**Background**

We sell electronics kits to schools and hobby shops. Teachers ask for a small robot that a pupil can solder in a few lessons and then steer across a classroom floor with an ordinary television remote. It is a six-wheeled, infrared-following robot that should look like a crawling insect. The maker is a moulder of small plastic parts.

**Goals**

- Run toward the pulsed infrared light of a remote, straight on or in an arc to either side.
- Answer from 1.5 m in a lit room and 0.8 m in the dark, and stop within 0.5 s of the button's release.
- Stay still under ordinary room lighting.
- Run at 0.15 to 0.25 m/s on a hard, level floor.
- Run for 3 hours on one set of cells.
- Leave the electronics in view. The pupil solders them and closes the robot with a screwdriver.

**Constraints**

- 10,000 kits a year.
- At most 170 mm wide, 155 mm long and 90 mm high, loose leads included.
- At most 330 g with cells.
- Supply of 6 V from AA cells (IEC LR6, 14.5 x 50.5 mm), which the user buys. The drive draws about 2.4 W on average.
- A hand pressing cells in puts 100 N straight down on the cell holder while the robot stands on its wheels.
- A child will pull at the wheels. Each must bear a brief outward pull of 90 N.
- A held wheel must damage neither gears nor electronics.
- Dry indoor use on clean floors.
- No mould may have more than two side cores. Pressing and fitting are done by hand at a bench.

# The design

**What the floor, the hand and the child ask for**

Four AA cells weigh about 92 g, so I take 290 g in all. Three cases size the robot.

- *Turning.* With one side stopped, the four end wheels scrub. At a friction of 0.5 and 0.47 N a wheel, 4 x 0.24 N x 43 mm = 41 N mm. Over a 148 mm track and a 17.5 mm wheel radius, the driven side needs about 0.005 N m.
- *Pressing cells in.* The three-cell holder sits 13.3 mm ahead of the middle axles. Pressed at its middle, it puts about 24 N of the 100 N on each front wheel; pressed at its front end, nearly 50 N. A press on one end of the fourth cell's holder puts 69 N on one rear wheel.
- *A held wheel.* One wheel can receive the whole torque of its side.

**Design decisions**

1. **Two motors, no steering gear.** Each motor drives the three wheels of its side, forward only. One running motor gives an arc and two give a straight run. A single motor with steering would still need a second actuator, plus a linkage to the end wheels.

2. **Splayed end axles.** One 18-tooth idler between 44-tooth gears puts the axles about 31 mm apart. On parallel axles, 35 mm wheels would overlap by 4 mm. Idlers of 42 teeth would give 43 mm, but lengthen the gear row by 12 mm at each end and lose the insect stance. I turn the end axles outward by 15 degrees instead. The wheels then touch the floor 43 mm from the middle pair and clear it by more than 8 mm. The price is some scrub on the floor.

3. **Wheels of 35 mm.** The largest gear reaches 11.9 mm from its axle, which leaves 5.6 mm above the floor. A 28 mm wheel would leave 2 mm.

4. **A reduction of 84 to 1.** The speed range asks for 82 to 136 rpm at the wheels. A size 130 motor turns at about 10,600 rpm on what reaches it, so the ratio must lie between 78 and 130. A single-start worm would need an 84-tooth wheel, 42 mm across at module 0.5, which is larger than the road wheels. I use a 10:27 crown stage and three 14:44 spur stages: 2.7 x 3.143³ = 83.8. That gives 127 rpm and 0.23 m/s. A 36-tooth crown gear would start at 0.17 m/s and drop under 0.15 m/s once the cells fall below about 1.3 V each.

5. **Two gear lines, 14.5 mm apart.** The three spur stages have equal centres, so they fold between the middle axles and one pin above them. The two compound gears of a side are the same piece. The lower pair runs on a separate lay pin carried by the frame's walls, so wheel loads do not shift its mesh. The crown gear turns the drive from the lengthwise motors to the crosswise shafts.

| Each side | Needed | Available |
|---|---|---|
| Turning on the floor | 0.005 N m | 0.038 N m rated |
| Held wheel | must survive | 0.14 N m stalled |

6. **Teeth that bear a stall.** At stall the last mesh carries 140 N mm / 11 mm = 13 N. The meshes out to a held end wheel carry as much, on teeth down to 3.2 mm wide: 13 / (3.2 x 0.5 x 0.31) = 26 MPa, about two fifths of what acetal bears briefly. I therefore leave out a slip clutch. A resettable fuse for each motor holds 0.25 A and trips by 0.5 A, against up to 0.27 A running and 0.61 A stalled.

7. **Cone teeth on the end gears.** The idlers are straight and the end axles are not. The end gears' teeth lie on a 15 degree cone, so they bear across their width.

8. **One axle shape for all six wheels.** It is 3 mm C45 steel, 36.2 mm long, with a 2 mm inner journal and a knurled gear seat. It runs in greased bores in the frame with 0.1 mm of play. A shoulder sets how deep it goes into the gear. A flat drives the wheel, and a screw point in a groove keeps the wheel on.

9. **One frame holds every centre.** The ABS frame carries motors, gears, bearings and board posts. One side core on each side forms all the straight bores of that side together. The splayed bores would need more cores than the maker allows, so they are drilled in a jig. Two outer ribs stiffen each end bracket, and three ribs under the deck plate tie it to the inner wall against the pull on its wheel. The front inner walls run forward and down as skids that guard the gears.

10. **The circuit board is the deck.** A bare 1.6 mm FR4 board keeps the electronics in view and saves a body shell. It stands on four posts, 54 x 46 mm apart. Treated as a strip 46 mm wide, it sees 100 x 54 / 4 = 1,350 N mm, or 69 MPa. A press on one end of the fourth cell's holder, 19 mm behind a post, asks more: 100 x 19 = 1,900 N mm on half the board's width, or 110 MPa. FR4 bears about 300 MPa.

11. **Three cells lengthwise, one across.** Four abreast would leave 9 mm of board on each side. Three leave 17 mm on each side for a forward-looking phototransistor, three capacitors and the board's screws. The holder between the two sensors shades each from the far side's light.

12. **Crossed control.** Each sensor switches the motor of the opposite side, so the robot turns toward the light. Each channel answers pulses, not steady light, and runs on for about 0.3 s. A capacitor on the sensors' supply keeps one lit sensor from starting both motors.

**How the pieces are made**

- *Frame, cover, wheels:* moulded ABS. The wheel needs one side core.
- *Gears:* moulded acetal, module 0.5. Where a gear is gated on a face that looks at a wall, a 0.5 mm thrust collar keeps the gate mark off that wall.
- *Idler pins:* moulded PA6, which snap in.
- *Axles, gear pin, lay pin:* C45 wire, formed cold, nickel plated.
- *Board:* etched, drilled and routed. Motor current runs on top, signals underneath.
- *Bought:* motors, cell holders, toggle switch, lamps, sensors, electronic parts, fasteners. Fourteen identical 2.5 x 8 mm screws hold wheels, cover and board.

**Wires**

The four motor leads loop over the nose, run back under the board and lie in a channel on the gear cover. It pinches them by 0.2 mm, so a tug does not reach the motor terminals. The large holder's leads arch over the fourth cell, with slack to slide that cell in.

**Order of assembly**

The gear frame is built at the bench, because its axles need a press and an anvil.

1. Fit the left middle gear and press in its axle.
2. Raise the first compound gears and slide in the lay pin. Fit the right middle gear and axle, which shut the pin in.
3. At each corner fit the idler, its pin, the end gear and its axle.
4. Drop in the crown gears and second compound gears, then press the gear pin home.
5. Push in the motors with pinions and capacitors, grease the teeth and screw on the cover.
6. Solder the board, mount both holders, solder the leads and screw the board to its posts.
7. Push on the wheels and turn in their screws.

For service, eight screws open the board and cover. With the middle wheels off, the gear pin can be drifted out through the side walls.

**Check against the brief**

What must change for cell pressing, wheel pull, open gears and the pupil's share is not yet in the model below; all four hold up its release.

- *Size:* met, about 151 x 139 x 81 mm with leads.
- *Mass:* to be weighed once the changes are in. The model comes to 180 + 92 = 272 g by estimate. Axles of 5 mm add about 21 g, which leaves 330 - 293 = 37 g for the pan and the thicker hubs, bearings and brackets.
- *Speed:* to be tested with fresh and with nearly spent cells. By calculation fresh ones give 127 rpm, or 0.23 m/s, and cells at 1.0 V each 0.23 x 1.0 / 1.5 = 0.15 m/s. That leaves no margin, and a loaded motor slows by more than its voltage falls. If weak cells drop below 0.15 m/s, the motor or the crown stage must change. A motor that would draw 0.2 A behind a 3.6:1 crown stage may draw up to 0.2 A x 3.6 / 2.7 = 0.27 A behind this one, which must be tested against drive power, run time and the fuses, which hold 0.25 A. At 0.27 A they can trip in a plain run and the drive exceeds 2.4 W, so motor, crown stage or fuses must then be matched anew.
- *Straight runs and arcs:* to be tested. Torque is ample, but scrub depends on the floor.
- *Supply and drive power:* supply met, 4 x 1.5 V; drive power to be tested. It lies between 2 x 0.2 A x 6 V = 2.4 W and 2 x 0.27 A x 6 V = 3.2 W. The electronics add about 0.05 A.
- *Three hours:* to be tested. 1.8 Ah / 0.45 A gives 4 hours; if each motor draws 0.27 A, 1.8 Ah / 0.59 A leaves barely 3, and in truth less, as cells yield less at a higher current. That would call for a thriftier motor.
- *Range and stopping:* to be tested. I expect 2 m lit, 1 m dark and 0.3 s.
- *Room lighting:* to be tested. Direct sun or a filament lamp close by can still blind or start it. If a room's ordinary lamps do, the input and pulse capacitors must be resized.
- *100 N on the holder:* missed at the three-cell holder's front end and on the fourth cell's holder, to be tested at the middle of the three-cell holder. Pressed at the middle, a front axle sees 24.4 N x 40.5 mm / 2.65 mm³ = 373 MPa at its bearing. In the wheel's groove it sees about 550 N mm / 1.2 mm³ = 458 MPa, which leaves drawn C45 little margin. A press at the front end lifts the rear wheels and puts nearly 50 N on each front wheel. At about 750 MPa that bends the axles. The fourth cell's holder lies 42 mm behind the middle axles, so a press there does the same to the rear axles. The rear wheels touch the floor 70 mm to each side, and a press on the holder's end, 29 mm off the middle, puts 100 N x 42 / 43 x (70 + 29) / 140 = 69 N on one of them. The axles must grow to 5 mm: 69 N x 40.5 mm / 12.3 mm³ = 227 MPa at the bearing. The inner bearing holds against this press with 69 N x 40.5 mm / 13.75 mm = 203 N, so a gear seat left at 2.5 mm would see 203 N x 7.25 mm / 1.53 mm³ = 960 MPa. Seat and journal must therefore grow as well, though the middle axles share their inner bores with the lay pin. Hubs and bearings grow too, and the frame must be worked out for this load.
- *90 N pull:* missed. The end brackets have almost no reserve, and the knurled gear seats must hold too. A bracket that snaps would leave a child with a bare steel axle and sharp edges, so the bracket and its ties to the inner wall must be thickened round the larger bearing until a sum shows clear reserve, and the pull then tested.
- *Held wheel:* to be tested. The teeth have reserve, but the wheel's D-bore, which the 0.19 N m of a 3.6:1 crown stage would bring near the limit of ABS, still bears three quarters of that until the fuse trips; the larger hub must be worked out for it. The motor's transistor bears 0.8 A, against 0.61 A at stall. With cells at 1.0 V each a stall draws only about 0.61 x 1.0 / 1.5 = 0.41 A, which may not trip the fuse, so how hot motor and transistor then get is still to be worked out.
- *Electronics in view, pupil's share:* view met on top of the board, pupil's share open. Screws close the robot, but the holders' four nuts must be held with fingers or pliers, and three fuses and a chip capacitor under the board are harder to solder than leaded parts. Leaded ones must replace them, or the maker must fit them. Either way the nuts must be fixed to the board, so that a screwdriver is enough.
- *Side cores:* met, two at most, at the price of drilling eight bores.
- *10,000 kits a year:* not costed. Moulds and bench time, with 80,000 bores a year to drill, are still to be worked out.

The gears are open below. That suits clean floors, but hair and carpet threads can get in. So can a pupil's hair or finger: a moulded pan must close the gears off. At 1.5 mm thick with 1 mm of air it leaves 5.6 - 2.5 = 3.1 mm above the floor, and costs a mould. A flat one is not enough, because the rims of the end gears also stand open to the front and rear. How its ends rise round them, past the skids and the motor leads, and where it is screwed on must be worked out together with the larger bearings.

design.py (build123d, millimetres) builds the pieces and their assembly, and ends with product, the parts list, where each made piece names the folder of its shop programs. Its other words: bodies: what moves as one, the first standing still; joins: how the copies of a body hold; joints: a tree, each at 0 in the pose drawn; holds_by: the pair that keeps a setting, or hand, or load; couples: gears, screws, belts and cables; rolls: how it runs on the floor; cables: drawn only; order: each copy with the way it comes from, and how far; show: about six seconds of the product at work; along: threaded on before the wire is fixed; yearly: how many are made in a year; spec: the ratings, loads, sizes and flows of such a product; drives: what moves each axis. Part 1 of 2:

FILE: design.py
"""Infrared sensing robot kit: a circuit board deck on a twin-motor gear frame with six cup wheels.
x runs across, the nose points to -y, the middle axles lie at y = 0; left and right are as seen from the nose."""

from math import acos, atan, cos, degrees, hypot, pi, radians, sin, sqrt, tan

from build123d import *


# Mouldings
WALL = 2.0
DRAFT = 0.6
SLOPE = tan(radians(DRAFT))
LEAD_IN = 0.3
BLEND = 0.5  # at the root of hubs and posts
FLOAT = 0.2  # end float of a gear at each thrust face
THRUST_RISE = 0.5  # a gear runs on a collar that stands this far above the face with its gate marks
THRUST_D = (3.6, 4.6)  # the collar's face, on a 2 mm pin and on a thicker one
SLIP = 0.05  # play of a fixed pin in the walls that it only passes
PILOT_D = 2.0  # cored hole for a 2.5 mm thread-forming screw
SCREW_HOLE_D = 2.7
SCREW_L = 8.0

# Cup wheels, measured outward from the hub's inner end
WHEEL_R = 17.5
WHEEL_L = 30.0
CUP_LIP = WHEEL_L - 0.6  # the lip is rounded from here
CUP_CENTRE = WHEEL_L + 0.3  # of the cup's sphere
CUP_WALL = 1.5
COLLAR_D = 13.5
HUB_D = 6.4
HUB_L = 10.5
HUB_BORE_D = 3.1  # a D-bore
HUB_BORE_L = 10.0
LUG_W = 5.6  # the block that takes the hub screw
LUG_TOP = 6.8
LUG_POCKET = 2.8  # square coring behind the screw
LUG_POCKET_AT = 7.6
HUB_SCREW_AT = 3.0

# Axles; places along an axle are measured from the robot's middle plane
AXLE_D = 3.0
AXLE_Z = WHEEL_R
AXLE_L = 36.2
RUN_D = 3.1  # greased running bore on a 3 mm shaft; the axles turn in the frame at about 130 rpm
JOURNAL_D = 2.0  # an axle's inner end
JOURNAL_L = 3.6
JOURNAL_RUN_D = 2.1
SEAT_D = 2.5  # under the gear; knurled to 2.6, which passes the outer bearing untouched
SHOULDER_AT = 8.6  # from the axle's inner end; it stops on a step in the gear's bore
PRESS_D = 2.47  # pressed bore in acetal
FLAT_AT = 1.0  # from the axis: a D-shaft of 3 x 2.5 drives the wheel
GROOVE = (2.4, 1.4)  # diameter and width; the hub screw's point stands in it and keeps the wheel on
SPLAY = 15.0  # front axles point forward, rear axles backward
MIDDLE_RIM = 75.0
END_RIM = 73.5
MIDDLE_AXLE_FROM = MIDDLE_RIM - WHEEL_L + HUB_BORE_L - AXLE_L
END_AXLE_FROM = END_RIM - WHEEL_L + HUB_BORE_L - AXLE_L
GROOVE_AT = AXLE_L - HUB_BORE_L + HUB_SCREW_AT

# Fixed pins of the reduction
PIN_D = 2.0
PIN_POINT = 0.5
PIN_SEAT_D = PIN_D + SLIP
PIN_RUN_D = 2.08  # a gear's greased bore
PIN_NECK = (2.08, 3.0)  # the gear pin is pressed only over this knurled neck, up to its head
PIN_HEAD = (3.2, 0.8)
LAY_PIN_L = 2 * (MIDDLE_AXLE_FROM - 2 * FLOAT)  # shut in between the two middle axles

# Gears: module 0.5, 20 degrees
MODULE = 0.5
PRESSURE = radians(20)
BACKLASH = 0.1
DEDENDUM = 1.3  # modules; the root is one arc of about R0.3
SHIFT = 0.2  # added to the small pinions, taken from their wheels
MOTOR_TEETH = 10
CROWN_TEETH = 27
PINION_TEETH = 14
WHEEL_TEETH = 44
IDLER_TEETH = 18
CROWN_RATIO = CROWN_TEETH / MOTOR_TEETH
STAGE_RATIO = WHEEL_TEETH / PINION_TEETH
IDLER_RATIO = WHEEL_TEETH / IDLER_TEETH
REDUCTION = CROWN_RATIO * STAGE_RATIO**3
IDLER_Y = MODULE * (WHEEL_TEETH + IDLER_TEETH - 2 * SHIFT) / 2
PIN_Z = AXLE_Z + MODULE * (PINION_TEETH + WHEEL_TEETH) / 2
GEAR_HUB_D = 6.0

# End gear, along its axle
END_GEAR_FROM = 20.2
END_HUB_D = 7.6  # on the inner side
END_DISC = 22.3
END_DISC_T = 3.2
END_GEAR_TO = 26.6
END_MARKS = (6, 7.0, 2.4, 0.1)  # ejector marks on the outer face: number, radius of their circle, diameter, depth
# Where an end axle's line crosses the middle plane: its gear's pitch cone touches the idler
SPLAY_Y = IDLER_Y + MODULE * (IDLER_TEETH + WHEEL_TEETH * cos(radians(SPLAY))) / 2 - (END_DISC + END_DISC_T / 2) * sin(radians(SPLAY))

# Middle gear, along x
MIDDLE_GEAR_FROM = 22.1
MIDDLE_DISC = MIDDLE_GEAR_FROM + THRUST_RISE
MIDDLE_DISC_T = 3.6
MIDDLE_GEAR_TO = 32.8

# Idler and its pin, along x
IDLER_FROM = 19.9
IDLER_FACE = (22.6, 30.3)
IDLER_TO = MIDDLE_GEAR_TO
IDLER_HUB_D = 7.4
IDLER_PIN_D = 2.9  # its end shows in the side wall
IDLER_PIN_TO = 35.5
IDLER_RUN_D = 3.0
IDLER_SHOULDER = 18.7  # the pin stops here in the inner wall
IDLER_SEAT_D = 2.3  # the hole that its split tip snaps through
IDLER_BARB = (1.0, 1.5)  # width and length; the two barbs span the pin's diameter
IDLER_SLIT = (0.8, 6.5)  # width and depth; each leg bends by 0.3, a strain of 2 %

# Compound gear, from its thrust face
COMPOUND_DISC_T = 1.8
COMPOUND_SLEEVE_D = 8.4
COMPOUND_PINION_L = 5.0
COMPOUND_L = 14.8
FIRST_COMPOUND_X = 1.1
SECOND_COMPOUND_X = 12.1

# Crown gear, along x. Its teeth have 0.15 of backlash, and still run free 0.15 deeper.
CROWN_FROM = 0.9
CROWN_DISC = 3.9
CROWN_ROOT = 5.2
CROWN_TIP = 6.3
CROWN_TO = 9.9
CROWN_FLOAT = 0.15  # to its outer wall; the mesh pushes it the other way, against the centre wall
CROWN_TOOTH = ((6.53, 0.95, 0.45), (7.35, 1.45, 0.3))  # radius, width at the root and at the tip

# Motor 130
MOTOR_D = 20.1
MOTOR_FLATS = 15.1
MOTOR_L = 25.0
MOTOR_CAP = 5.0
MOTOR_BOSS_D = 6.1
MOTOR_BOSS_L = 1.6
MOTOR_REAR_BOSS = (10.0, 2.0)
MOTOR_SHAFT_D = 2.0
MOTOR_SHAFT_L = 9.4
MOTOR_TAB_AT = 6.6
MOTOR_TAB_L = 4.0
MOTOR_X = 8.55
MOTOR_Y = 16.0  # the can's front
MOTOR_PINION_L = 6.0
MOTOR_PINION_BORE = 1.97  # on the shaft's knurl of 2.07; the hoop stress stays at 35 MPa
MOTOR_PINION_DEPTH = 5.0  # blind: it stops on the shaft's end, and a central gate leaves no knit line

# Gear frame
FRAME_TOP = 38.9
FRAME_UNDER = FRAME_TOP - WALL
FRAME_FOOT = 14.0
FRAME_REAR = MOTOR_Y + MOTOR_L
SIDE_X = 34.0  # middle of the side wall
SIDE_HALF = 20.0
CORNER_R = 3.5
GUSSET_Y = (10.0, 17.0)
GUSSET_REACH = 2.6  # from its wall's middle
GUSSET_FOOT = 21.5
BOSS_D = 6.3
MIDDLE_BOSS_TO = 37.8
END_BOSS_TO = 32.4
END_BORE_TO = 14.5
BRACKET_T = 3.2
BRACKET = END_GEAR_TO + FLOAT + BRACKET_T / 2  # middle of the outer bracket, along the end axle
BRACKET_HALF = 5.5
BRACKET_FOOT_R = 4.1
BRACKET_REACH = (3.0, 5.8)  # of its two ribs from its middle, beside the boss and at the deck plate
EARS = (((35.0, -14.5), (38.6, -2.9), (35.0, 0.6)), ((35.0, 15.0), (38.6, 22.0), (35.0, 29.0)))
EAR_T = 4.0
EAR_RIM = 1.0
SKID = 18.0  # middle of the skid, along the front axle
SKID_FRONT = 4.6
SKID_KNEE = (7.8, 13.0)  # ahead of the axle, above the floor
SKID_HEEL = (4.5, 8.8)
SKID_TIP = (14.3, 4.7)
SKID_TIP_R = 1.5
SKID_EDGE_R = 0.6
INNER_X = 17.2  # middle of the inner wall
INNER_FRONT = -27.0
IDLER_CATCH = INNER_X - WALL / 2 - 2 * SLIP  # where the idler pin's barbs spring out
THRUST_PAD_W = 6.0
PILASTER_W = 6.0  # seat of an idler pin
PILASTER_TO = IDLER_FROM - FLOAT
MIDDLE_PILASTER_W = 4.8  # inner bearing of a middle axle; it backs the middle gear
MIDDLE_PILASTER_TO = MIDDLE_GEAR_FROM - FLOAT
BAY_Z = 20.0  # the motor bay's walls are widest here
BAY_HALF = INNER_X - WALL / 2 - (BAY_Z - AXLE_Z) * SLOPE
BAY_FRONT = -12.0
RIB_T = 1.8
FACE_WALL_T = 2.4  # locates the motors, and ties the two sides together under a press on the deck
SADDLE_Y = (21.0, 33.0)
SADDLE_TOP = 25.0
TONGUE_HALF = 4.0  # the centre wall's tongue carries the lay pin between the first compound gears
CRADLE_GAP = 0.15  # each loose gear lies in a cradle, this far off its place, until its pin picks it up
SLOT_R = COMPOUND_SLEEVE_D / 2 + CRADLE_GAP  # the compound gears' cradles
THRUST_WALL_TOP = (28.4, 35.5)  # between a crown gear and the second compound gear: under the motor pinion, and over the pin
THRUST_WALL_HALF = 4.0
CROWN_CRADLE = (2.0, 4.0, 30.0)  # length, width, top
HANGER_X = (SECOND_COMPOUND_X + COMPOUND_L + FLOAT, 30.8)  # carries an end of the gear pin
HANGER_HALF = 3.4
GEAR_PIN_L = 2 * HANGER_X[1]
PIN_WAY_D = 3.6  # the gear pin goes in, and is drifted out, through the side walls
DECK_RIB_T = 1.5  # ribs under the deck plate carry the axles' moments to the inner walls
DECK_RIB_FOOT = 30.0
DECK_RIB_Y = (6.3, IDLER_Y)
END_RIBS = (3.2, 1.8)  # three tie each end bracket to the inner wall against a pull on its cup: pitch and thickness
CROSS_RIB_Y = -25.5
CROSS_RIB_FOOT = 27.0
POST_D = 5.4
POST_H = 10.0
POST_AT = (27.0, 23.0)

# Gear cover
COVER_Z = 43.9
COVER_T = 1.5
COVER_SCREW_X = 21.5
COVER_SCREW_Y = (9.5, 36.5)
COVER_HALF = 24.0
COVER_FRONT = BAY_FRONT
COVER_RIB_T = 1.2
HOOKS = ((-14.0, 3.0), (0.0, 8.0), (14.0, 3.0))  # behind the motors' end caps: x, width
HOOK_FOOT = 35.5
CHANNEL_X = -8.5  # two ribs pinch the four motor leads by 0.2 and take a pull off the motors' terminals
CHANNEL_HALF = 2.5
CHANNEL_H = 2.0
CHANNEL_Y = ((-9.0, 14.0), (34.5, 39.0))  # they leave the chip's solder joints free

# Circuit board
BOARD_W = 81.2
BOARD_L = 132.2
BOARD_T = 1.6
BOARD_NOSE = -59.0
BOARD_CHAMFER = (10.2, 21.0)
BOARD_Z = FRAME_TOP + POST_H
DECK = BOARD_Z + BOARD_T
BOARD_OUTLINE = [
    (BOARD_W / 2 - BOARD_CHAMFER[0], BOARD_NOSE), (BOARD_W / 2, BOARD_NOSE + BOARD_CHAMFER[1]), (BOARD_W / 2, BOARD_NOSE + BOARD_L),
    (-BOARD_W / 2, BOARD_NOSE + BOARD_L), (-BOARD_W / 2, BOARD_NOSE + BOARD_CHAMFER[1]), (BOARD_CHAMFER[0] - BOARD_W / 2, BOARD_NOSE)]

# Cell holders, for AA cells (IEC LR6, 14.5 x 50.5); the kit comes without cells
HOLDER_L = 58.0
HOLDER_END_T = 1.8
HOLDER_SIDE_T = 1.1
HOLDER_FLOOR = 1.8
BAY_R = 7.4
CELL_PITCH = 15.2
CELL_Z = HOLDER_FLOOR + BAY_R
LARGE_H = 16.8
LARGE_AT = (0.0, -13.3)
LARGE_SCREWS = ((CELL_PITCH, 0.5), (-CELL_PITCH, 0.5))
SMALL_H = 14.8
SMALL_AT = (0.0, 42.0)
SMALL_SCREWS = ((0.0, 4.5), (0.0, -2.5))
LARGE_LIP = 15.0  # top of the side walls that curl over the cells
SMALL_LIP = 13.4
LIP_SLOT = 2.0  # parts the large holder's lips from its end walls, so that they spring aside for a cell
SPRING_D = (10.0, 6.0)
SPRING_L = 13.0  # free; a cell squeezes it to 3
SPRING_TURNS = 5
SPRING_WIRE = 0.6
EYELET_D = 2.6
TAG_DROP = 4.5
SINK_DEPTH = 1.5
WASHER_T = 0.5  # a wave washer locks each nut

# Parts that stand on the board
LEAD_PITCH = 2.54
LEAD_HOLE_D = 0.9
LEAD_W = 0.5
LAMP_D = 5.0
LAMP_L = 8.6
LAMP_RISE = 3.3  # axis of a lamp that lies on the board
LAMP_NECK = 1.6
FRONT_LAMP_AT = (17.8, -48.0)
SENSOR_AT = (27.8, -28.0)
POWER_LAMP_AT = (20.5, 58.5)
POWER_LAMP_RISE = 3.0
CAPACITOR_AT = ((33.0, -31.4), (30.8, -1.6), (30.6, 15.0))  # input, pulse and hold capacitor, on each side
CAPACITOR = (2.4, 3.8, 3.6)
CAPACITOR_RISE = 1.8
SWITCH_AT = (34.2, 42.2)
SWITCH_CASE = (5.2, 8.2, 9.0)
SWITCH_RISE = 1.2
SWITCH_BUSH = (4.9, 6.0)
SWITCH_PIVOT = SWITCH_RISE + SWITCH_CASE[2] + SWITCH_BUSH[1] - 1.6
SWITCH_LEVER_L = 9.6
SWITCH_TILT = 12.5
SWITCH_HOLE_D = 1.1
MOTOR_PADS = ((3.3, -48.2), (6.5, -48.2))  # a motor's two leads, on each side
CELL_PADS = {"large minus": (13.2, 53.0), "large plus": (-26.0, 52.5), "small minus": (-10.3, 52.5), "small plus": (-4.3, 52.5)}
WIRE_D = 1.3
SPARE_FIELDS = (((-37.2, 31.0), 4, 11), ((-23.0, 55.0), 6, 6))  # spare holes on the lead pitch: first hole, columns, rows
SPARE_SWITCH_AT = (32.0, 66.0)  # an empty switch place in each rear corner: a middle hole and four round it
SPARE_SWITCH_R = 4.6
SPARE_SWITCH_D = (2.6, 1.3)
SPARE_HOLES = ((-36.7, 27.6), (-29.2, 27.6), (9.0, 63.0))
SPARE_HOLE_D = 1.6

SIDES = (-1, 1)
UP = (Align.CENTER, Align.CENTER, Align.MIN)
DOWN = (Align.CENTER, Align.CENTER, Align.MAX)
POSTS = [(sx * POST_AT[0], sy * POST_AT[1]) for sx in SIDES for sy in SIDES]
COVER_SCREWS = [(side * COVER_SCREW_X, y) for side in SIDES for y in COVER_SCREW_Y]
HOLDER_SCREWS = [(LARGE_AT[0] + x, LARGE_AT[1] + y) for x, y in LARGE_SCREWS] + [(SMALL_AT[0] + y, SMALL_AT[1] - x) for x, y in SMALL_SCREWS]
SPARE_GRID = [(x + i * LEAD_PITCH, y + j * LEAD_PITCH) for (x, y), columns, rows in SPARE_FIELDS for i in range(columns) for j in range(rows)]
BOARD_HOLES = [(x, y, SCREW_HOLE_D) for x, y in POSTS + HOLDER_SCREWS] + [(x, y, SPARE_HOLE_D) for x, y in SPARE_HOLES] + [
    (side * SPARE_SWITCH_AT[0] + i * SPARE_SWITCH_R, SPARE_SWITCH_AT[1] + j * SPARE_SWITCH_R, SPARE_SWITCH_D[abs(i + j)])
    for side in SIDES for i, j in ((0, 0), (1, 0), (0, 1), (-1, 0), (0, -1))]
LAMPS = [(side * x, y) for x, y in (FRONT_LAMP_AT, SENSOR_AT) for side in SIDES] + [POWER_LAMP_AT]
CAPACITORS = [(side * x, y) for x, y in CAPACITOR_AT for side in SIDES]


def axle_plane(end, along=0.0, side=1):
    """Square to an axle (end: -1 front, 0 middle, 1 rear), z outward and x up."""
    way = Vector(side * cos(radians(SPLAY * end)), sin(radians(SPLAY * end)), 0)
    return Plane(Vector(0, end * SPLAY_Y, AXLE_Z) + way * along, x_dir=(0, 0, 1), z_dir=way)


def cross_plane(x, y, z, side=1):
    """Square to a shaft that runs across the robot, z outward and x up."""
    return Plane((side * x, y, z), x_dir=(0, 0, 1), z_dir=(side, 0, 0))


def wall_plane(end, along):
    """Upright and square to a right-hand axle, with its origin on the floor under it: x rearward, y up."""
    axle = axle_plane(end, along)
    return Plane(axle.origin - Vector(0, 0, AXLE_Z), x_dir=Vector(0, 0, 1).cross(axle.z_dir), z_dir=axle.z_dir)


def splayed(end, along, beyond):
    """Plan point beside a right-hand end axle; beyond is measured away from the middle axle."""
    point = wall_plane(end, along).from_local_coords((end * beyond, 0, 0))
    return point.X, point.Y


# Gears

def gear_outline(teeth, shift=0.0):
    """Involute spur outline with round roots and one tooth on +x."""
    pitch_r = MODULE * teeth / 2
    base_r = pitch_r * cos(PRESSURE)
    root_r, tip_r = pitch_r + MODULE * (shift - DEDENDUM), pitch_r + MODULE * (shift + 1)
    foot_r = max(base_r, root_r + 0.22)

    def half(r):
        flank = acos(min(base_r / r, 1))
        return (pi / 2 + 2 * shift * tan(PRESSURE) - BACKLASH / 2 / MODULE) / teeth + tan(PRESSURE) - PRESSURE - tan(flank) + flank

    def point(r, angle):
        return r * cos(angle), r * sin(angle)

    flank = [(r, half(r)) for r in (foot_r, (foot_r + tip_r) / 2, tip_r)]
    step, edges = 2 * pi / teeth, []
    for k in range(teeth):
        rising = [point(r, k * step - a) for r, a in flank]
        falling = [point(r, k * step + a) for r, a in reversed(flank)]
        edges += [Edge.make_three_point_arc(*rising), Edge.make_line(rising[-1], falling[0]), Edge.make_three_point_arc(*falling),
                  Edge.make_three_point_arc(falling[-1], point(root_r, (k + 0.5) * step), point(foot_r, (k + 1) * step - half(foot_r)))]
    return Face(Wire(edges))


def toothed(teeth, shift, start, stop):
    return Solid.extrude(gear_outline(teeth, shift).moved(Pos(0, 0, start)), (0, 0, stop - start))


def hub(d, root, end, blend=0.0):
    """Drafted boss on the z axis, d across at its root, where it may blend into the face that it stands on."""
    rise = blend if end > root else -blend
    with BuildPart() as boss:
        with BuildSketch(Plane.XZ):
            Polygon((0, root), (d / 2 + blend, root), *[(d / 2 + blend, root + rise), (d / 2, root + rise)] * (blend > 0),
                    (d / 2 - abs(end - root) * SLOPE, end), (0, end), align=None)
            if blend:
                with Locations((d / 2 + blend, root + rise)):
                    Circle(blend, mode=Mode.SUBTRACT)
        revolve(axis=Axis.Z)
    return boss.part


def bore(d, mouth, end, blind=False):
    """Cutter for a bore on the z axis with a lead-in at its mouth, and at its end if it goes through."""
    lead = LEAD_IN if end > mouth else -LEAD_IN
    far = [(d / 2, end)] if blind else [(d / 2, end - lead), (d / 2 + LEAD_IN, end)]
    with BuildPart() as cutter:
        with BuildSketch(Plane.XZ):
            Polygon((0, mouth), (d / 2 + LEAD_IN, mouth), (d / 2, mouth + lead), *far, (0, end), align=None)
        revolve(axis=Axis.Z)
    return cutter.part


def plain_bore(d, start, stop):
    return Solid.make_cylinder(d / 2, stop - start, Plane.XY.offset(start))


def thrust_collar(d, face, way):
    """Bevelled collar on the z axis, d across at its face, which looks toward way x z."""
    with BuildPart() as collar:
        with BuildSketch(Plane.XZ):
            root = face - way * THRUST_RISE
            Polygon((0, root), (d / 2 + LEAD_IN, root), (d / 2, face), (0, face), align=None)
        revolve(axis=Axis.Z)
    return collar.part


def axle_bore(inner, shoulder, outer):
    """Cutter for a pressed gear: the seat for the knurl, and a wider pilot whose step stops the axle's shoulder."""
    return bore(RUN_D, outer, shoulder, blind=True) + plain_bore(PRESS_D, inner, shoulder)


def make_motor_pinion():
    with BuildPart() as pinion:
        add(toothed(MOTOR_TEETH, SHIFT, 0, MOTOR_PINION_L))
        add(bore(MOTOR_PINION_BORE, 0, MOTOR_PINION_DEPTH, blind=True), mode=Mode.SUBTRACT)
    return pinion.part


def make_crown_gear():
    with BuildPart() as tooth:
        for r, root_w, tip_w in CROWN_TOOTH:
            with BuildSketch(Plane.YZ.offset(r)):
                Polygon((-root_w / 2, CROWN_ROOT), (root_w / 2, CROWN_ROOT), (tip_w / 2, CROWN_TIP), (-tip_w / 2, CROWN_TIP), align=None)
        loft(ruled=True)
    with BuildPart() as gear:
        add(thrust_collar(THRUST_D[0], CROWN_FROM, -1))
        add(toothed(PINION_TEETH, SHIFT, CROWN_FROM + THRUST_RISE, CROWN_DISC))
        with Locations((0, 0, CROWN_DISC)):
            Cylinder(CROWN_TOOTH[1][0] + 0.1, CROWN_ROOT - CROWN_DISC, align=UP)
        with PolarLocations(0, CROWN_TEETH):
            add(tooth.part)
        add(hub(GEAR_HUB_D, CROWN_ROOT, CROWN_TO - THRUST_RISE, BLEND))
        add(thrust_collar(THRUST_D[0], CROWN_TO, 1))
        add(bore(PIN_RUN_D, CROWN_FROM, CROWN_TO), mode=Mode.SUBTRACT)
    return gear.part


def make_compound_gear():
    disc_to, pinion_from = THRUST_RISE + COMPOUND_DISC_T, COMPOUND_L - COMPOUND_PINION_L
    with BuildPart() as gear:
        add(thrust_collar(THRUST_D[0], 0, -1))
        add(toothed(WHEEL_TEETH, -SHIFT, THRUST_RISE, disc_to))
        add(hub(COMPOUND_SLEEVE_D, disc_to, pinion_from, BLEND))
        add(toothed(PINION_TEETH, SHIFT, pinion_from, COMPOUND_L))
        add(bore(PIN_RUN_D, 0, COMPOUND_L), mode=Mode.SUBTRACT)
    return gear.part


def make_middle_gear():
    with BuildPart() as gear:
        add(thrust_collar(THRUST_D[1], MIDDLE_GEAR_FROM, -1))
        add(toothed(WHEEL_TEETH, -SHIFT, MIDDLE_DISC, MIDDLE_DISC + MIDDLE_DISC_T))
        add(hub(GEAR_HUB_D, MIDDLE_DISC + MIDDLE_DISC_T, MIDDLE_GEAR_TO, BLEND))
        add(axle_bore(MIDDLE_GEAR_FROM, MIDDLE_AXLE_FROM + SHOULDER_AT, MIDDLE_GEAR_TO), mode=Mode.SUBTRACT)
    return gear.part


def make_end_gear():
    """Its teeth lie on a cone of the splay angle, so that they bear across their width on the straight idler."""
    marks, mark_r, mark_d, mark_depth = END_MARKS
    with BuildPart() as gear:
        for face in (0, END_DISC_T):
            with BuildSketch(Plane.XY.offset(END_DISC + face)):
                add(gear_outline(WHEEL_TEETH, (face - END_DISC_T / 2) * tan(radians(SPLAY)) / MODULE))
        loft(ruled=True)
        add(hub(END_HUB_D, END_DISC, END_GEAR_FROM + THRUST_RISE, BLEND))
        add(thrust_collar(THRUST_D[1], END_GEAR_FROM, -1))
        add(hub(GEAR_HUB_D, END_DISC + END_DISC_T, END_GEAR_TO, BLEND))
        add(axle_bore(END_GEAR_FROM, END_AXLE_FROM + SHOULDER_AT, END_GEAR_TO), mode=Mode.SUBTRACT)
        with Locations((0, 0, END_DISC + END_DISC_T)):
            with PolarLocations(mark_r, marks):
                Cylinder(mark_d / 2, mark_depth, align=DOWN, mode=Mode.SUBTRACT)
    return gear.part


def make_idler():
    """Runs on its pin; the two walls set its end float."""
    with BuildPart() as idler:
        add(toothed(IDLER_TEETH, 0, *IDLER_FACE))
        add(hub(IDLER_HUB_D, IDLER_FACE[0], IDLER_FROM + THRUST_RISE))
        add(thrust_collar(THRUST_D[1], IDLER_FROM, -1))
        add(hub(GEAR_HUB_D, IDLER_FACE[1], IDLER_TO, BLEND))
        add(bore(IDLER_RUN_D, IDLER_FROM, IDLER_TO), mode=Mode.SUBTRACT)
    return idler.part


# Shafts

def revolved(profile):
    """A round piece from its outline of (radius, place along the axis)."""
    with BuildPart() as piece:
        with BuildSketch(Plane.XZ):
            Polygon(*profile, align=None)
        revolve(axis=Axis.Z)
    return piece.part


def axle_profile():
    journal, seat, shank = JOURNAL_D / 2, SEAT_D / 2, AXLE_D / 2
    return [(0, 0), (journal - LEAD_IN, 0), (journal, LEAD_IN), (journal, JOURNAL_L - 2 * FLOAT), (seat, JOURNAL_L), (seat, SHOULDER_AT), (shank, SHOULDER_AT),
            (shank, AXLE_L - LEAD_IN), (shank - LEAD_IN, AXLE_L), (0, AXLE_L)]


def gear_pin_profile():
    r, neck, head = PIN_D / 2, PIN_NECK[0] / 2, PIN_HEAD[0] / 2
    neck_from, top = GEAR_PIN_L - PIN_NECK[1], GEAR_PIN_L + PIN_HEAD[1]
    return [(0, 0), (r - PIN_POINT, 0), (r, 2 * PIN_POINT), (r, neck_from - LEAD_IN), (neck, neck_from), (neck, GEAR_PIN_L), (head, GEAR_PIN_L),
            (head, top - LEAD_IN), (head - LEAD_IN, top), (0, top)]


def lay_pin_profile():
    r = PIN_D / 2
    return [(0, 0), (r - PIN_POINT, 0), (r, PIN_POINT), (r, LAY_PIN_L - PIN_POINT), (r - PIN_POINT, LAY_PIN_L), (0, LAY_PIN_L)]


def make_axle():
    """One shape for all six; its flat lies toward -x, opposite the hub screw. The seat's knurl is drawn plain."""
    with BuildPart() as axle:
        add(revolved(axle_profile()))
        with BuildSketch(Plane.XY.offset(GROOVE_AT)):
            Circle(AXLE_D)
            Circle(GROOVE[0] / 2, mode=Mode.SUBTRACT)
        extrude(amount=GROOVE[1] / 2, both=True, mode=Mode.SUBTRACT)
        with Locations((-FLAT_AT, 0, AXLE_L)):
            Box(AXLE_D, AXLE_D, HUB_BORE_L, align=(Align.MAX, Align.CENTER, Align.MAX), mode=Mode.SUBTRACT)
    return axle.part


def make_gear_pin():
    return revolved(gear_pin_profile())  # the neck's knurl is drawn plain


def make_lay_pin():
    return revolved(lay_pin_profile())


def make_idler_pin():
    """Along -y, from its outer end. It goes in from outside until its shoulder seats and the split tip snaps out behind the inner wall."""
    r, neck, (barb_w, barb_l) = IDLER_PIN_D / 2, (IDLER_SEAT_D - SLIP) / 2, IDLER_BARB
    shoulder, catch = IDLER_PIN_TO - IDLER_SHOULDER, IDLER_PIN_TO - IDLER_CATCH
    tip = catch + barb_l
    with BuildPart() as pin:
        with BuildSketch():
            Polygon((0, 0), (0, -tip), (neck - LEAD_IN, -tip), (r, -catch), (neck, -catch), (neck, -shoulder), (r, -shoulder), (r, -LEAD_IN), (r - LEAD_IN, 0), align=None)
        revolve(axis=Axis.Y)
        with BuildSketch(Plane.XZ.offset(catch)):
            Circle(IDLER_PIN_D)
            Circle(neck, mode=Mode.SUBTRACT)
            Rectangle(2 * IDLER_PIN_D, barb_w, mode=Mode.SUBTRACT)
        extrude(amount=barb_l, mode=Mode.SUBTRACT)
        with BuildSketch():
            with Locations((0, -tip)):
                SlotOverall(2 * IDLER_SLIT[1], IDLER_SLIT[0], rotation=90)
        extrude(amount=IDLER_PIN_D, both=True, mode=Mode.SUBTRACT)
    return pin.part


# Cup wheel

def lug_pocket():
    """Square coring of the hub's block, open toward +x."""
    with BuildPart() as pocket:
        with BuildSketch(Plane.YZ.offset(LUG_TOP + 1)):
            with Locations((0, LUG_POCKET_AT)):
                Rectangle(LUG_POCKET, LUG_POCKET)
        extrude(amount=HUB_D / 2 - LUG_TOP - 1.4, taper=1)
    return pocket.part


def lug_pilot():
    """Cored hole for the hub screw, from +x into the bore."""
    return cross_plane(0, 0, HUB_SCREW_AT).location * bore(PILOT_D, LUG_TOP, 0, blind=True)


def hub_bore():
    """Cutter for the hub's D-bore. The screw presses the axle against the flat, which has a lead-in of its own."""
    flat = -FLAT_AT - (HUB_BORE_D - AXLE_D) / 2
    with BuildPart() as cutter:
        add(bore(HUB_BORE_D, 0, HUB_BORE_L, blind=True))
        with BuildSketch(Plane.XZ):
            Polygon((flat - 1, 0), (flat, 1), (flat, HUB_BORE_L), (flat - 1, HUB_BORE_L), align=None)
        extrude(amount=HUB_BORE_D, both=True, mode=Mode.SUBTRACT)
    return cutter.part


def make_wheel():
    inner_r, collar_r = WHEEL_R - CUP_WALL, COLLAR_D / 2
    socket_r, floor = collar_r - CUP_WALL, HUB_L + CUP_WALL
    outside, inside = (hypot(r, CUP_CENTRE - CUP_LIP) for r in (WHEEL_R, inner_r))
    neck, socket = (collar_r, CUP_CENTRE - sqrt(outside**2 - collar_r**2)), (socket_r, CUP_CENTRE - sqrt(inside**2 - socket_r**2))
    with BuildPart() as wheel:
        with BuildSketch(Plane.XZ) as section:
            with BuildLine():
                Polyline((0, 0), (HUB_D / 2 - 0.2, 0), (HUB_D / 2, HUB_L), (collar_r - 0.1, HUB_L), neck)
                RadiusArc(neck, (WHEEL_R, CUP_LIP), -outside)
                ThreePointArc((WHEEL_R, CUP_LIP), (WHEEL_R - CUP_WALL / 2, WHEEL_L), (inner_r, CUP_LIP))
                RadiusArc((inner_r, CUP_LIP), socket, inside)
                Polyline(socket, (socket_r - 0.1, floor), (0, floor), (0, 0))
            make_face()
            fillet(section.vertices().filter_by(lambda v: abs(v.Y - HUB_L) < 0.01 and v.X > HUB_D / 2 + 1), 0.6)
            fillet(section.vertices().sort_by_distance((*neck, 0))[0], 2 * BLEND)
        revolve(axis=Axis.Z)
        with BuildSketch(Plane.XY.offset(HUB_L)):
            with Locations((LUG_TOP / 2 - 0.3, 0)):
                RectangleRounded(LUG_TOP - 0.6, LUG_W, 0.6)
        extrude(amount=-HUB_L, taper=DRAFT)
        add(hub_bore(), mode=Mode.SUBTRACT)
        add(lug_pocket(), mode=Mode.SUBTRACT)
        add(lug_pilot(), mode=Mode.SUBTRACT)
    return wheel.part


# Gear frame

def hanging_wall(plane, profile, thick=WALL):
    """A wall of that profile about the plane, thick at the axles' height and drafted toward its foot."""
    with BuildPart() as wall:
        with BuildSketch(plane):
            add(profile)
        extrude(amount=thick, both=True)
        with BuildSketch(Plane(plane.origin, x_dir=plane.z_dir, z_dir=-plane.x_dir)):
            foot, head = thick / 2 - AXLE_Z * SLOPE, thick / 2 + (FRAME_TOP - AXLE_Z) * SLOPE
            Polygon((-foot, 0), (foot, 0), (head, FRAME_TOP), (-head, FRAME_TOP), align=None)
        extrude(amount=BOARD_L, both=True, mode=Mode.INTERSECT)
    return wall.part


def wall_profile(front, rear, corner=0.0, top=FRAME_UNDER):
    """Side view of a wall that hangs from the deck plate."""
    lean = (top - FRAME_FOOT) * SLOPE
    with BuildSketch() as profile:
        Polygon((front, FRAME_FOOT), (rear, FRAME_FOOT), (rear + lean, top), (front - lean, top), align=None)
        if corner:
            fillet(profile.vertices().group_by(Axis.Y)[0], corner)
    return profile.sketch


def bracket_profile():
    with BuildSketch() as profile:
        with Locations((0, AXLE_Z)):
            Circle(BRACKET_FOOT_R)
        Polygon((-BRACKET_FOOT_R, AXLE_Z), (BRACKET_FOOT_R, AXLE_Z), (BRACKET_HALF, FRAME_UNDER), (-BRACKET_HALF, FRAME_UNDER), align=None)
    return profile.sketch


def skid_profile():
    """The inner bearing wall of a front axle, drawn out forward and down so that it guards the gear."""
    tip = Vector(-SKID_TIP[0], SKID_TIP[1])
    upper, lower = (tip + Vector(SKID_TIP_R, 0).rotate(Axis.Z, angle) for angle in (137, 300))
    with BuildSketch() as profile:
        Polygon((THRUST_PAD_W / 2 + 0.5, FRAME_UNDER), (0.3 - SKID_FRONT, FRAME_UNDER), (-SKID_FRONT, AXLE_Z), (-SKID_KNEE[0], SKID_KNEE[1]), upper, lower,
                (-SKID_HEEL[0], SKID_HEEL[1]), (THRUST_PAD_W / 2 + 0.2, FRAME_FOOT), align=None)
        with Locations(tip):
            Circle(SKID_TIP_R)
    return profile.sketch


def skid():
    """A front axle's inner wall, with the edges of its prong rounded."""
    plane = wall_plane(-1, SKID)
    with BuildPart() as prong:
        add(hanging_wall(plane, skid_profile()))
        rims = [edge for face in prong.faces().sort_by(SortBy.AREA)[-2:] for edge in face.edges()]
        fillet([edge for edge in rims if plane.to_local_coords(edge.center()).X < -SKID_FRONT / 2 and edge.center().Z < FRAME_UNDER - 1], SKID_EDGE_R)
    return prong.part


def gusset(plane, at):
    """Rib on a wall's outer face that fades out toward its foot."""
    with BuildPart() as rib:
        for z, width, reach in ((GUSSET_FOOT, 0.9, WALL / 2 - 0.05), (FRAME_TOP, 1.4, GUSSET_REACH)):
            with BuildSketch(Plane(plane.from_local_coords((at, z, 0)), x_dir=plane.z_dir, z_dir=(0, 0, 1))):
                Rectangle(reach, width, align=(Align.MIN, Align.CENTER))
        loft(ruled=True)
    return rib.part


def bracket_ribs(end):
    """Both ribs of an end bearing's bracket, from the deck plate down to the boss, before the way between them is cut."""
    plane = wall_plane(end, BRACKET)
    with BuildPart() as ribs:
        for z, half, reach in zip((AXLE_Z, FRAME_UNDER), (BRACKET_FOOT_R, BRACKET_HALF), BRACKET_REACH):
            with BuildSketch(Plane(plane.from_local_coords((0, z, 0)), x_dir=plane.z_dir, z_dir=(0, 0, 1))):
                Rectangle(reach, 2 * half, align=(Align.MIN, Align.CENTER))
        loft(ruled=True)
    return ribs.part


def boss_way(end):
    """The room above an end bearing's boss, between the bracket's ribs: it opens upward, so that the boss leaves the mould."""
    plane, rise = wall_plane(end, BRACKET + BRACKET_T / 2), FRAME_TOP - AXLE_Z
    with BuildPart() as way:
        for z, back in ((AXLE_Z, 0), (FRAME_TOP, rise * SLOPE)):
            with BuildSketch(Plane(plane.from_local_coords((0, z, -back)), x_dir=plane.z_dir, z_dir=(0, 0, 1))):
                Rectangle(END_BOSS_TO - BRACKET + 6 * back, BOSS_D + 0.1 + 2 * back, align=(Align.MIN, Align.CENTER))
        loft(ruled=True)
    return way.part


def drafted_block(x, y, wide, narrow):
    """Block over the spans x and y at the height wide, drafted toward the height narrow."""
    with BuildPart() as block:
        for z, less in ((wide, 0), (narrow, abs(narrow - wide) * SLOPE)):
            with BuildSketch(Plane.XY.offset(z)):
                with Locations((sum(x) / 2, sum(y) / 2)):
                    Rectangle(x[1] - x[0] - 2 * less, y[1] - y[0] - 2 * less)
        loft(ruled=True)
    return block.part


def open_slot(plane, r, length):
    """Cutter for a round-bottomed slot that is open upward; plane has x up and z along the slot's axis."""
    with BuildPart() as slot:
        with BuildSketch(plane):
            Circle(r)
            Polygon((0, -r), (POST_H, -r - 2 * POST_H * SLOPE), (POST_H, r + 2 * POST_H * SLOPE), (0, r), align=None)
        extrude(amount=length)
    return slot.part


def motor_plane(side, y=MOTOR_Y):
    """On a motor's axis, z toward the nose and x up."""
    return Plane((side * MOTOR_X, y, PIN_Z), x_dir=(0, 0, 1), z_dir=(0, -1, 0))


def motor_bay():
    """The room between the inner walls, open upward and to the rear."""
    grow = (FRAME_TOP - BAY_Z) * SLOPE
    return drafted_block((-BAY_HALF - grow, BAY_HALF + grow), (BAY_FRONT - grow, FRAME_REAR + POST_H), FRAME_TOP, BAY_Z)


def ear_window(corners):
    with BuildPart() as window:
        with BuildSketch(Plane.XY.offset(FRAME_TOP)):
            Polygon(*[(x - 1.4 * (x < corners[1][0]), y) for x, y in corners], align=None)
            offset(amount=-EAR_RIM)
            with Locations((corners[0][0] + 0.3, 0)):
                Rectangle(BOARD_W, BOARD_L, align=(Align.MIN, Align.CENTER), mode=Mode.INTERSECT)
        extrude(amount=-EAR_T, taper=DRAFT)
    return window.part


def gear_slot():
    return open_slot(cross_plane(BAY_HALF - 1, 0, PIN_Z), SLOT_R, MIDDLE_PILASTER_TO - BAY_HALF + 1.5)


def thrust_wall():
    """The right-hand crown gear's outer stop, tied to the bay's front wall and face wall, with the cradle for that gear's hub."""
    lean = (PIN_Z - THRUST_D[0] / 2 - BAY_Z) * SLOPE
    x = (CROWN_TO + CROWN_FLOAT - lean, SECOND_COMPOUND_X - FLOAT + lean)
    length, width, top = CROWN_CRADLE
    with BuildPart() as wall:
        add(drafted_block((x[0] - length, x[0] + 1), (-width / 2, width / 2), BAY_Z, top))
        add(open_slot(cross_plane(CROWN_ROOT, 0, PIN_Z), GEAR_HUB_D / 2 + CRADLE_GAP, CROWN_TO), mode=Mode.SUBTRACT)
        add(drafted_block(x, (BAY_FRONT - 1, MOTOR_Y - 1), BAY_Z, THRUST_WALL_TOP[0]))
        add(drafted_block(x, (BAY_FRONT - 1, THRUST_WALL_HALF), BAY_Z, THRUST_WALL_TOP[1]))
    return wall.part


def lay_arch():
    """Cutter for the first compound gear's cradle, in the foot of the thrust wall."""
    return axle_plane(0).location * plain_bore(2 * SLOT_R, 0, BAY_HALF)


def side_bores(side):
    """Cutters for one side's middle axle with the lay pin, the gear pin and the idler pins. One side core carries them all, so that the gears keep their centres."""
    middle = bore(RUN_D, MIDDLE_BOSS_TO, MIDDLE_PILASTER_TO, blind=True) + bore(JOURNAL_RUN_D, MIDDLE_PILASTER_TO, WALL, blind=True) + plain_bore(PIN_SEAT_D, 0, WALL)
    upper = plain_bore(PIN_WAY_D, HANGER_X[1], MIDDLE_BOSS_TO) + bore(PIN_SEAT_D, HANGER_X[1], 0, blind=True)
    idler = bore(IDLER_PIN_D + SLIP, SIDE_X + WALL / 2 + 0.1, IDLER_SHOULDER, blind=True) + plain_bore(IDLER_SEAT_D, BAY_HALF - 1, IDLER_SHOULDER)
    places = [(0, AXLE_Z, middle), (0, PIN_Z, upper), *[(end * IDLER_Y, AXLE_Z, idler) for end in SIDES]]
    return [cross_plane(0, y, z, side).location * cutter for y, z, cutter in places]


def deck_rib(span, at, foot=DECK_RIB_FOOT, thick=DECK_RIB_T):
    return drafted_block(span, (at - thick / 2, at + thick / 2), FRAME_UNDER, foot)


def post_hole(top):
    """Cutter for a screw's cored hole, from a post's top down through the deck plate."""
    with BuildPart() as hole:
        add(hub(PILOT_D + 0.12, top, FRAME_TOP))
        add(bore(PILOT_D + 0.12, top, top - LEAD_IN - 0.1, blind=True))
        add(hub(PILOT_D + 0.4, FRAME_UNDER, FRAME_TOP))
    return hole.part


def deck_outline():
    """Right half of the deck plate, seen from above."""
    edge, side = BRACKET + BRACKET_REACH[1], SIDE_X + WALL / 2 + (FRAME_TOP - AXLE_Z) * SLOPE
    half, nose = BRACKET_HALF + 0.3, splayed(-1, SKID - WALL, SKID_FRONT - 0.3)
    return [(0, nose[1]), nose, splayed(-1, SKID + WALL, SKID_FRONT - 0.3), splayed(-1, BRACKET - WALL, half), splayed(-1, edge, half), splayed(-1, edge, -half),
            (side, -SIDE_HALF - 0.5), (side, EARS[1][2][1]), splayed(1, edge, half), (COVER_HALF + 1.5, FRAME_REAR + 0.5), (0, FRAME_REAR + 0.5)]


def frame_moulding():
    """The gear frame as it leaves the mould, before the splayed bores are drilled."""
    side_wall, inner_wall = wall_plane(0, SIDE_X), wall_plane(0, INNER_X)
    with BuildPart() as half:
        # deck plate with its two ears
        with BuildSketch(Plane.XY.offset(FRAME_UNDER)):
            Polygon(*deck_outline(), align=None)
        extrude(amount=WALL)
        for corners in EARS:
            with BuildSketch(Plane.XY.offset(FRAME_TOP)):
                Polygon((SIDE_X - 0.6, corners[0][1]), *corners, (SIDE_X - 0.6, corners[2][1]), align=None)
            extrude(amount=-EAR_T, taper=DRAFT)
        # side wall, with the middle bearing
        add(hanging_wall(side_wall, wall_profile(-SIDE_HALF, SIDE_HALF, CORNER_R)))
        add([gusset(side_wall, end * y) for y in GUSSET_Y for end in SIDES])
        add(axle_plane(0).location * hub(BOSS_D, SIDE_X + WALL / 2 - 0.05, MIDDLE_BOSS_TO, LEAD_IN))
        # inner wall, with the middle axle's inner bearing and the seats of the idler pins
        add(hanging_wall(inner_wall, wall_profile(INNER_FRONT, FRAME_REAR, CORNER_R)))
        depth = MIDDLE_PILASTER_TO - INNER_X
        add(hanging_wall(wall_plane(0, INNER_X + depth / 2), wall_profile(-MIDDLE_PILASTER_W / 2, MIDDLE_PILASTER_W / 2, top=PIN_Z), depth))
        for end in SIDES:
            add(hanging_wall(wall_plane(0, PILASTER_TO - WALL / 2), wall_profile(end * IDLER_Y - PILASTER_W / 2, end * IDLER_Y + PILASTER_W / 2)))
            # bearing bracket and thrust pad of each end axle
            add(hanging_wall(wall_plane(end, BRACKET), bracket_profile(), BRACKET_T))
            add(bracket_ribs(end))
            add(boss_way(end), mode=Mode.SUBTRACT)
            add(axle_plane(end).location * hub(BOSS_D, BRACKET, END_BOSS_TO))
            add(hanging_wall(wall_plane(end, END_GEAR_FROM - FLOAT - 0.8), wall_profile(-THRUST_PAD_W / 2, THRUST_PAD_W / 2), 1.6))
        add(skid())
        # ribs under the deck plate
        add([deck_rib((INNER_X, SIDE_X), end * y) for y in DECK_RIB_Y for end in SIDES])
        for end in SIDES:
            with Locations(Location((0, end * SPLAY_Y, 0), (0, 0, end * SPLAY))):
                add([deck_rib((INNER_X, BRACKET), k * END_RIBS[0], thick=END_RIBS[1]) for k in (-1, 0, 1)])
        # window and hanger for the gear pin's outer end
        add(drafted_block((HANGER_X[0] - 0.05, HANGER_X[1]), (-HANGER_HALF, HANGER_HALF), FRAME_UNDER, PIN_Z - HANGER_HALF))
        with Locations(((INNER_X + HANGER_X[0] - 0.05) / 2, 0, FRAME_UNDER)):
            Box(HANGER_X[0] - 0.05 - INNER_X, 2 * SLOT_R, WALL, align=UP, mode=Mode.SUBTRACT)
        add(gear_slot(), mode=Mode.SUBTRACT)
        add([ear_window(corners) for corners in EARS], mode=Mode.SUBTRACT)
    with BuildPart() as frame:
        add(half.part)
        mirror(about=Plane.YZ)
        # motor bay: front wall, centre wall, thrust walls, face wall and saddles
        add(drafted_block((-INNER_X, INNER_X), (BAY_FRONT - RIB_T - 0.2, BAY_FRONT + 1), FRAME_UNDER, BAY_Z))
        add(motor_bay(), mode=Mode.SUBTRACT)
        centre = MOTOR_X - MOTOR_FLATS / 2 - 0.05
        add(drafted_block((-centre, centre), (BAY_FRONT - 1, SADDLE_Y[1]), BAY_Z, FRAME_TOP))
        add(drafted_block((-centre, centre), (-TONGUE_HALF, TONGUE_HALF), BAY_Z, FRAME_FOOT))
        face = MOTOR_Y + (PIN_Z - MOTOR_D / 2 - BAY_Z) * SLOPE
        add(drafted_block((-INNER_X, INNER_X), (face - FACE_WALL_T, face), BAY_Z, PIN_Z + MOTOR_BOSS_D / 2))
        add([drafted_block((-INNER_X, INNER_X), (y - RIB_T / 2, y + RIB_T / 2), BAY_Z, SADDLE_TOP) for y in SADDLE_Y])
        for side in SIDES:
            add(open_slot(motor_plane(side, MOTOR_Y + 1), MOTOR_BOSS_D / 2 + 0.1, FACE_WALL_T + 2), mode=Mode.SUBTRACT)
            with BuildSketch(motor_plane(side)):
                Circle(MOTOR_D / 2)
                Rectangle(MOTOR_D, MOTOR_FLATS + 0.1, mode=Mode.INTERSECT)
            extrude(amount=-MOTOR_L, mode=Mode.SUBTRACT)
        wall = thrust_wall() - lay_arch()
        add([wall, wall.mirror(Plane.YZ)])
        for side in SIDES:
            add(side_bores(side), mode=Mode.SUBTRACT)
        add(deck_rib((-INNER_X, INNER_X), CROSS_RIB_Y, CROSS_RIB_FOOT))
        # posts for the board and bosses for the cover
        for places, top in ((POSTS, BOARD_Z), (COVER_SCREWS, COVER_Z)):
            with Locations(*places):
                add(hub(POST_D, FRAME_TOP, top, BLEND))
                add(post_hole(top), mode=Mode.SUBTRACT)
    return frame.part


def make_gear_frame():
    with BuildPart() as frame:
        add(frame_moulding())
        with Locations(*[axle_plane(end, 0, side) for side in SIDES for end in SIDES]):
            add(bore(RUN_D, END_BOSS_TO, END_GEAR_TO, blind=True), mode=Mode.SUBTRACT)
            add(bore(JOURNAL_RUN_D, END_GEAR_FROM - FLOAT, END_BORE_TO, blind=True), mode=Mode.SUBTRACT)
    return frame.part


def make_gear_cover():
    """Holds the motors on their saddles, hooks behind them and keeps their leads off the gears."""
    hook, top = FRAME_REAR + FLOAT, COVER_Z + COVER_T
    rear = hook + COVER_RIB_T + 0.3
    with BuildPart() as cover:
        with BuildSketch(Plane.XY.offset(COVER_Z)) as plan:
            with Locations((0, (COVER_FRONT + rear) / 2)):
                Rectangle(2 * COVER_HALF, rear - COVER_FRONT)
            fillet(plan.vertices(), 1.0)
            with Locations(*COVER_SCREWS):
                Circle(SCREW_HOLE_D / 2, mode=Mode.SUBTRACT)
        extrude(amount=COVER_T)
        for y in SADDLE_Y:
            add(drafted_block((-BAY_HALF, BAY_HALF), (y - COVER_RIB_T / 2, y + COVER_RIB_T / 2), COVER_Z, FRAME_TOP + 0.5))
        for side in SIDES:
            with BuildSketch(motor_plane(side)):
                Circle(MOTOR_D / 2)
            extrude(amount=-MOTOR_L, mode=Mode.SUBTRACT)
        for x, width in HOOKS:
            add(drafted_block((x - width / 2, x + width / 2), (hook, rear - 0.1), COVER_Z, HOOK_FOOT))
        for start, stop in CHANNEL_Y:
            with Locations(*[(CHANNEL_X + side * (CHANNEL_HALF + 0.5), (start + stop) / 2, top) for side in SIDES]):
                Box(1.0, stop - start, CHANNEL_H, align=UP)
    return cover.part

# Circuit board

def make_circuit_board():
    with BuildPart() as board:
        with BuildSketch():
            Polygon(*BOARD_OUTLINE, align=None)
            for x, y, d in BOARD_HOLES:
                with Locations((x, y)):
                    Circle(d / 2, mode=Mode.SUBTRACT)
            with Locations(*SPARE_GRID):
                Circle(LEAD_HOLE_D / 2, mode=Mode.SUBTRACT)
            with Locations(*LAMPS):
                with GridLocations(LEAD_PITCH, 0, 2, 1):
                    Circle(LEAD_HOLE_D / 2, mode=Mode.SUBTRACT)
            with Locations(*CAPACITORS):
                with GridLocations(0, LEAD_PITCH, 1, 2):
                    Circle(LEAD_HOLE_D / 2, mode=Mode.SUBTRACT)
            with Locations(SWITCH_AT):
                with GridLocations(0, LEAD_PITCH, 1, 3):
                    Circle(SWITCH_HOLE_D / 2, mode=Mode.SUBTRACT)
        extrude(amount=BOARD_T)
    return board.part


# Bought parts

def make_motor():
    with BuildPart() as motor:
        with BuildSketch():
            Circle(MOTOR_D / 2)
            Rectangle(MOTOR_D, MOTOR_FLATS, mode=Mode.INTERSECT)
        extrude(amount=MOTOR_CAP - MOTOR_L)
        fillet(motor.faces().sort_by(Axis.Z)[-1].edges(), 0.9)
        with BuildSketch(Plane.XY.offset(MOTOR_CAP - MOTOR_L)):  # end cap
            Circle(MOTOR_D / 2 - 0.5)
            Rectangle(MOTOR_D, MOTOR_FLATS - 1, mode=Mode.INTERSECT)
        extrude(amount=-MOTOR_CAP)
        Cylinder(MOTOR_BOSS_D / 2, MOTOR_BOSS_L, align=UP)
        Cylinder(MOTOR_SHAFT_D / 2 + 0.02, 2 * MOTOR_BOSS_L + 2, mode=Mode.SUBTRACT)
        with Locations((0, 0, -MOTOR_L)):
            Cylinder(MOTOR_REAR_BOSS[0] / 2, MOTOR_REAR_BOSS[1], align=DOWN)
            with GridLocations(2 * MOTOR_TAB_AT, 0, 2, 1):
                Box(0.4, 2, MOTOR_TAB_L, align=DOWN)
    return motor.part


def make_motor_shaft():
    with BuildPart() as rotor:
        with Locations((0, 0, MOTOR_SHAFT_L)):
            Cylinder(MOTOR_SHAFT_D / 2, MOTOR_SHAFT_L + MOTOR_BOSS_L + 0.9, align=DOWN)
        chamfer(rotor.edges().group_by(Axis.Z)[-1], 0.2)
    return rotor.part


def make_motor_capacitor():
    """Ceramic disc across a motor's terminals, in the motor's coordinates."""
    with BuildPart() as capacitor:
        with Locations((0, 0, -MOTOR_L - MOTOR_TAB_L + 0.5)):
            Cylinder(2.0, 1.8)
            fillet(capacitor.edges().filter_by(GeomType.CIRCLE), 0.4)
            Box(2 * MOTOR_TAB_AT - 0.4, LEAD_W, LEAD_W)
    return capacitor.part


def cell_places(cells):
    """Each bay's x, and the end (-1 or 1 along y) that has its spring."""
    return [((k - (cells - 1) / 2) * CELL_PITCH, 1 if 2 * k == cells - 1 else -1) for k in range(cells)]


def end_plane(x, end):
    """On the inner face of a holder's end wall, at a cell's axis: z into the bay, x up."""
    return Plane((x, end * (HOLDER_L / 2 - HOLDER_END_T), CELL_Z), x_dir=(0, 0, 1), z_dir=(0, -end, 0))


def eyelet_planes(cells):
    """Every contact has an eyelet, but for the first of several springs, which hangs on its link."""
    planes = [end_plane(x, end) for x, _ in cell_places(cells) for end in SIDES]
    return planes[1:] if cells > 1 else planes


def holder_links():
    """Strips that put the three cells in series and lead the minus pole back to its tag."""
    inside, low = HOLDER_L / 2 - HOLDER_END_T + 0.15, CELL_Z - TAG_DROP
    with BuildPart() as links:
        for end in SIDES:
            with Locations((end * CELL_PITCH / 2, end * inside, low)):
                Box(CELL_PITCH + 1, 0.3, 1)
            with Locations((0, end * inside, low), (end * CELL_PITCH, end * inside, low)):
                Box(1, 0.3, TAG_DROP, align=UP)
        with Locations((CELL_PITCH + 1, -inside, 0.3)):
            Box(1, 0.3, CELL_Z - 0.3, align=UP)
            Box(CELL_PITCH / 2 + 0.5, 0.3, 0.6, align=(Align.MAX, Align.CENTER, Align.MIN))
        with Locations((CELL_PITCH / 2 + 1, -inside, 0.3)):
            Box(1, inside + HOLDER_L / 2 + 0.3, 0.6, align=(Align.CENTER, Align.MIN, Align.MIN))
        with Locations((CELL_PITCH / 2 + 1, HOLDER_L / 2 + 0.15, 0.3)):
            Box(2, 0.3, low, align=UP)
    return links.part


def holder_tray(cells, height, lip, screws, cut_down):
    """cut_down: the spans along y, each with its height, where the side walls are low."""
    outer_r, room = BAY_R + HOLDER_SIDE_T, HOLDER_L - 2 * HOLDER_END_T
    width = (cells - 1) * CELL_PITCH + 2 * outer_r
    bays = [(x, CELL_Z) for x, _ in cell_places(cells)]
    with BuildPart() as tray:
        with BuildSketch(Plane.XZ):
            Rectangle(width, CELL_Z, align=(Align.CENTER, Align.MIN))
            with Locations(*bays):
                Circle(outer_r)
                Circle(BAY_R, mode=Mode.SUBTRACT)
                Rectangle(BAY_R, 2 * BAY_R, mode=Mode.SUBTRACT)
            Rectangle(width, lip, align=(Align.CENTER, Align.MIN), mode=Mode.INTERSECT)
            with Locations((0, CELL_Z - 1.6)):
                Rectangle((cells - 1) * CELL_PITCH + 1, height, align=(Align.CENTER, Align.MIN), mode=Mode.SUBTRACT)
        extrude(amount=room / 2, both=True)
        for start, stop, low in cut_down:
            with Locations((0, (start + stop) / 2, low)):
                Box(width, stop - start, height, align=UP, mode=Mode.SUBTRACT)
        for x, _ in bays[1:]:  # dividers rise toward the ends
            with BuildSketch(Plane.YZ.offset(x - CELL_PITCH / 2)):
                Polygon((-room / 2, HOLDER_FLOOR), (room / 2, HOLDER_FLOOR), (room / 2, height - 1.5), (room / 2 - 11, CELL_Z - 0.8),
                        (11 - room / 2, CELL_Z - 0.8), (-room / 2, height - 1.5), align=None)
            extrude(amount=0.35, both=True)
        for end in SIDES:
            with BuildSketch(Plane.XZ.offset(end * room / 2)) as wall:
                Rectangle(width, height, align=(Align.CENTER, Align.MIN))
                fillet(wall.vertices().group_by(Axis.Y)[-1], 6.5)
            extrude(amount=end * HOLDER_END_T)
        with Locations(*[end_plane(x, end).offset(-HOLDER_END_T) for x, _ in bays for end in SIDES]):
            Cylinder(3.4, 0.7, align=UP, mode=Mode.SUBTRACT)
        with Locations(*eyelet_planes(cells)):
            Cylinder(EYELET_D / 2, HOLDER_END_T, align=DOWN, mode=Mode.SUBTRACT)
        for x, _ in bays[1:]:
            with Locations(*[(x - CELL_PITCH / 2, end * HOLDER_L / 2, CELL_Z - 0.5) for end in SIDES]):
                Box(2.2, 2, 6.5, mode=Mode.SUBTRACT)
        with Locations(*[(x, y, HOLDER_FLOOR) for x, y in screws]):
            Cone(1.25, 2.75, SINK_DEPTH, align=DOWN, mode=Mode.SUBTRACT)
            Cylinder(SCREW_HOLE_D / 2, HOLDER_FLOOR, align=DOWN, mode=Mode.SUBTRACT)
            Cylinder(2.75, 1, align=UP, mode=Mode.SUBTRACT)
        if cells > 1:
            add(holder_links(), mode=Mode.SUBTRACT)
    return tray.part
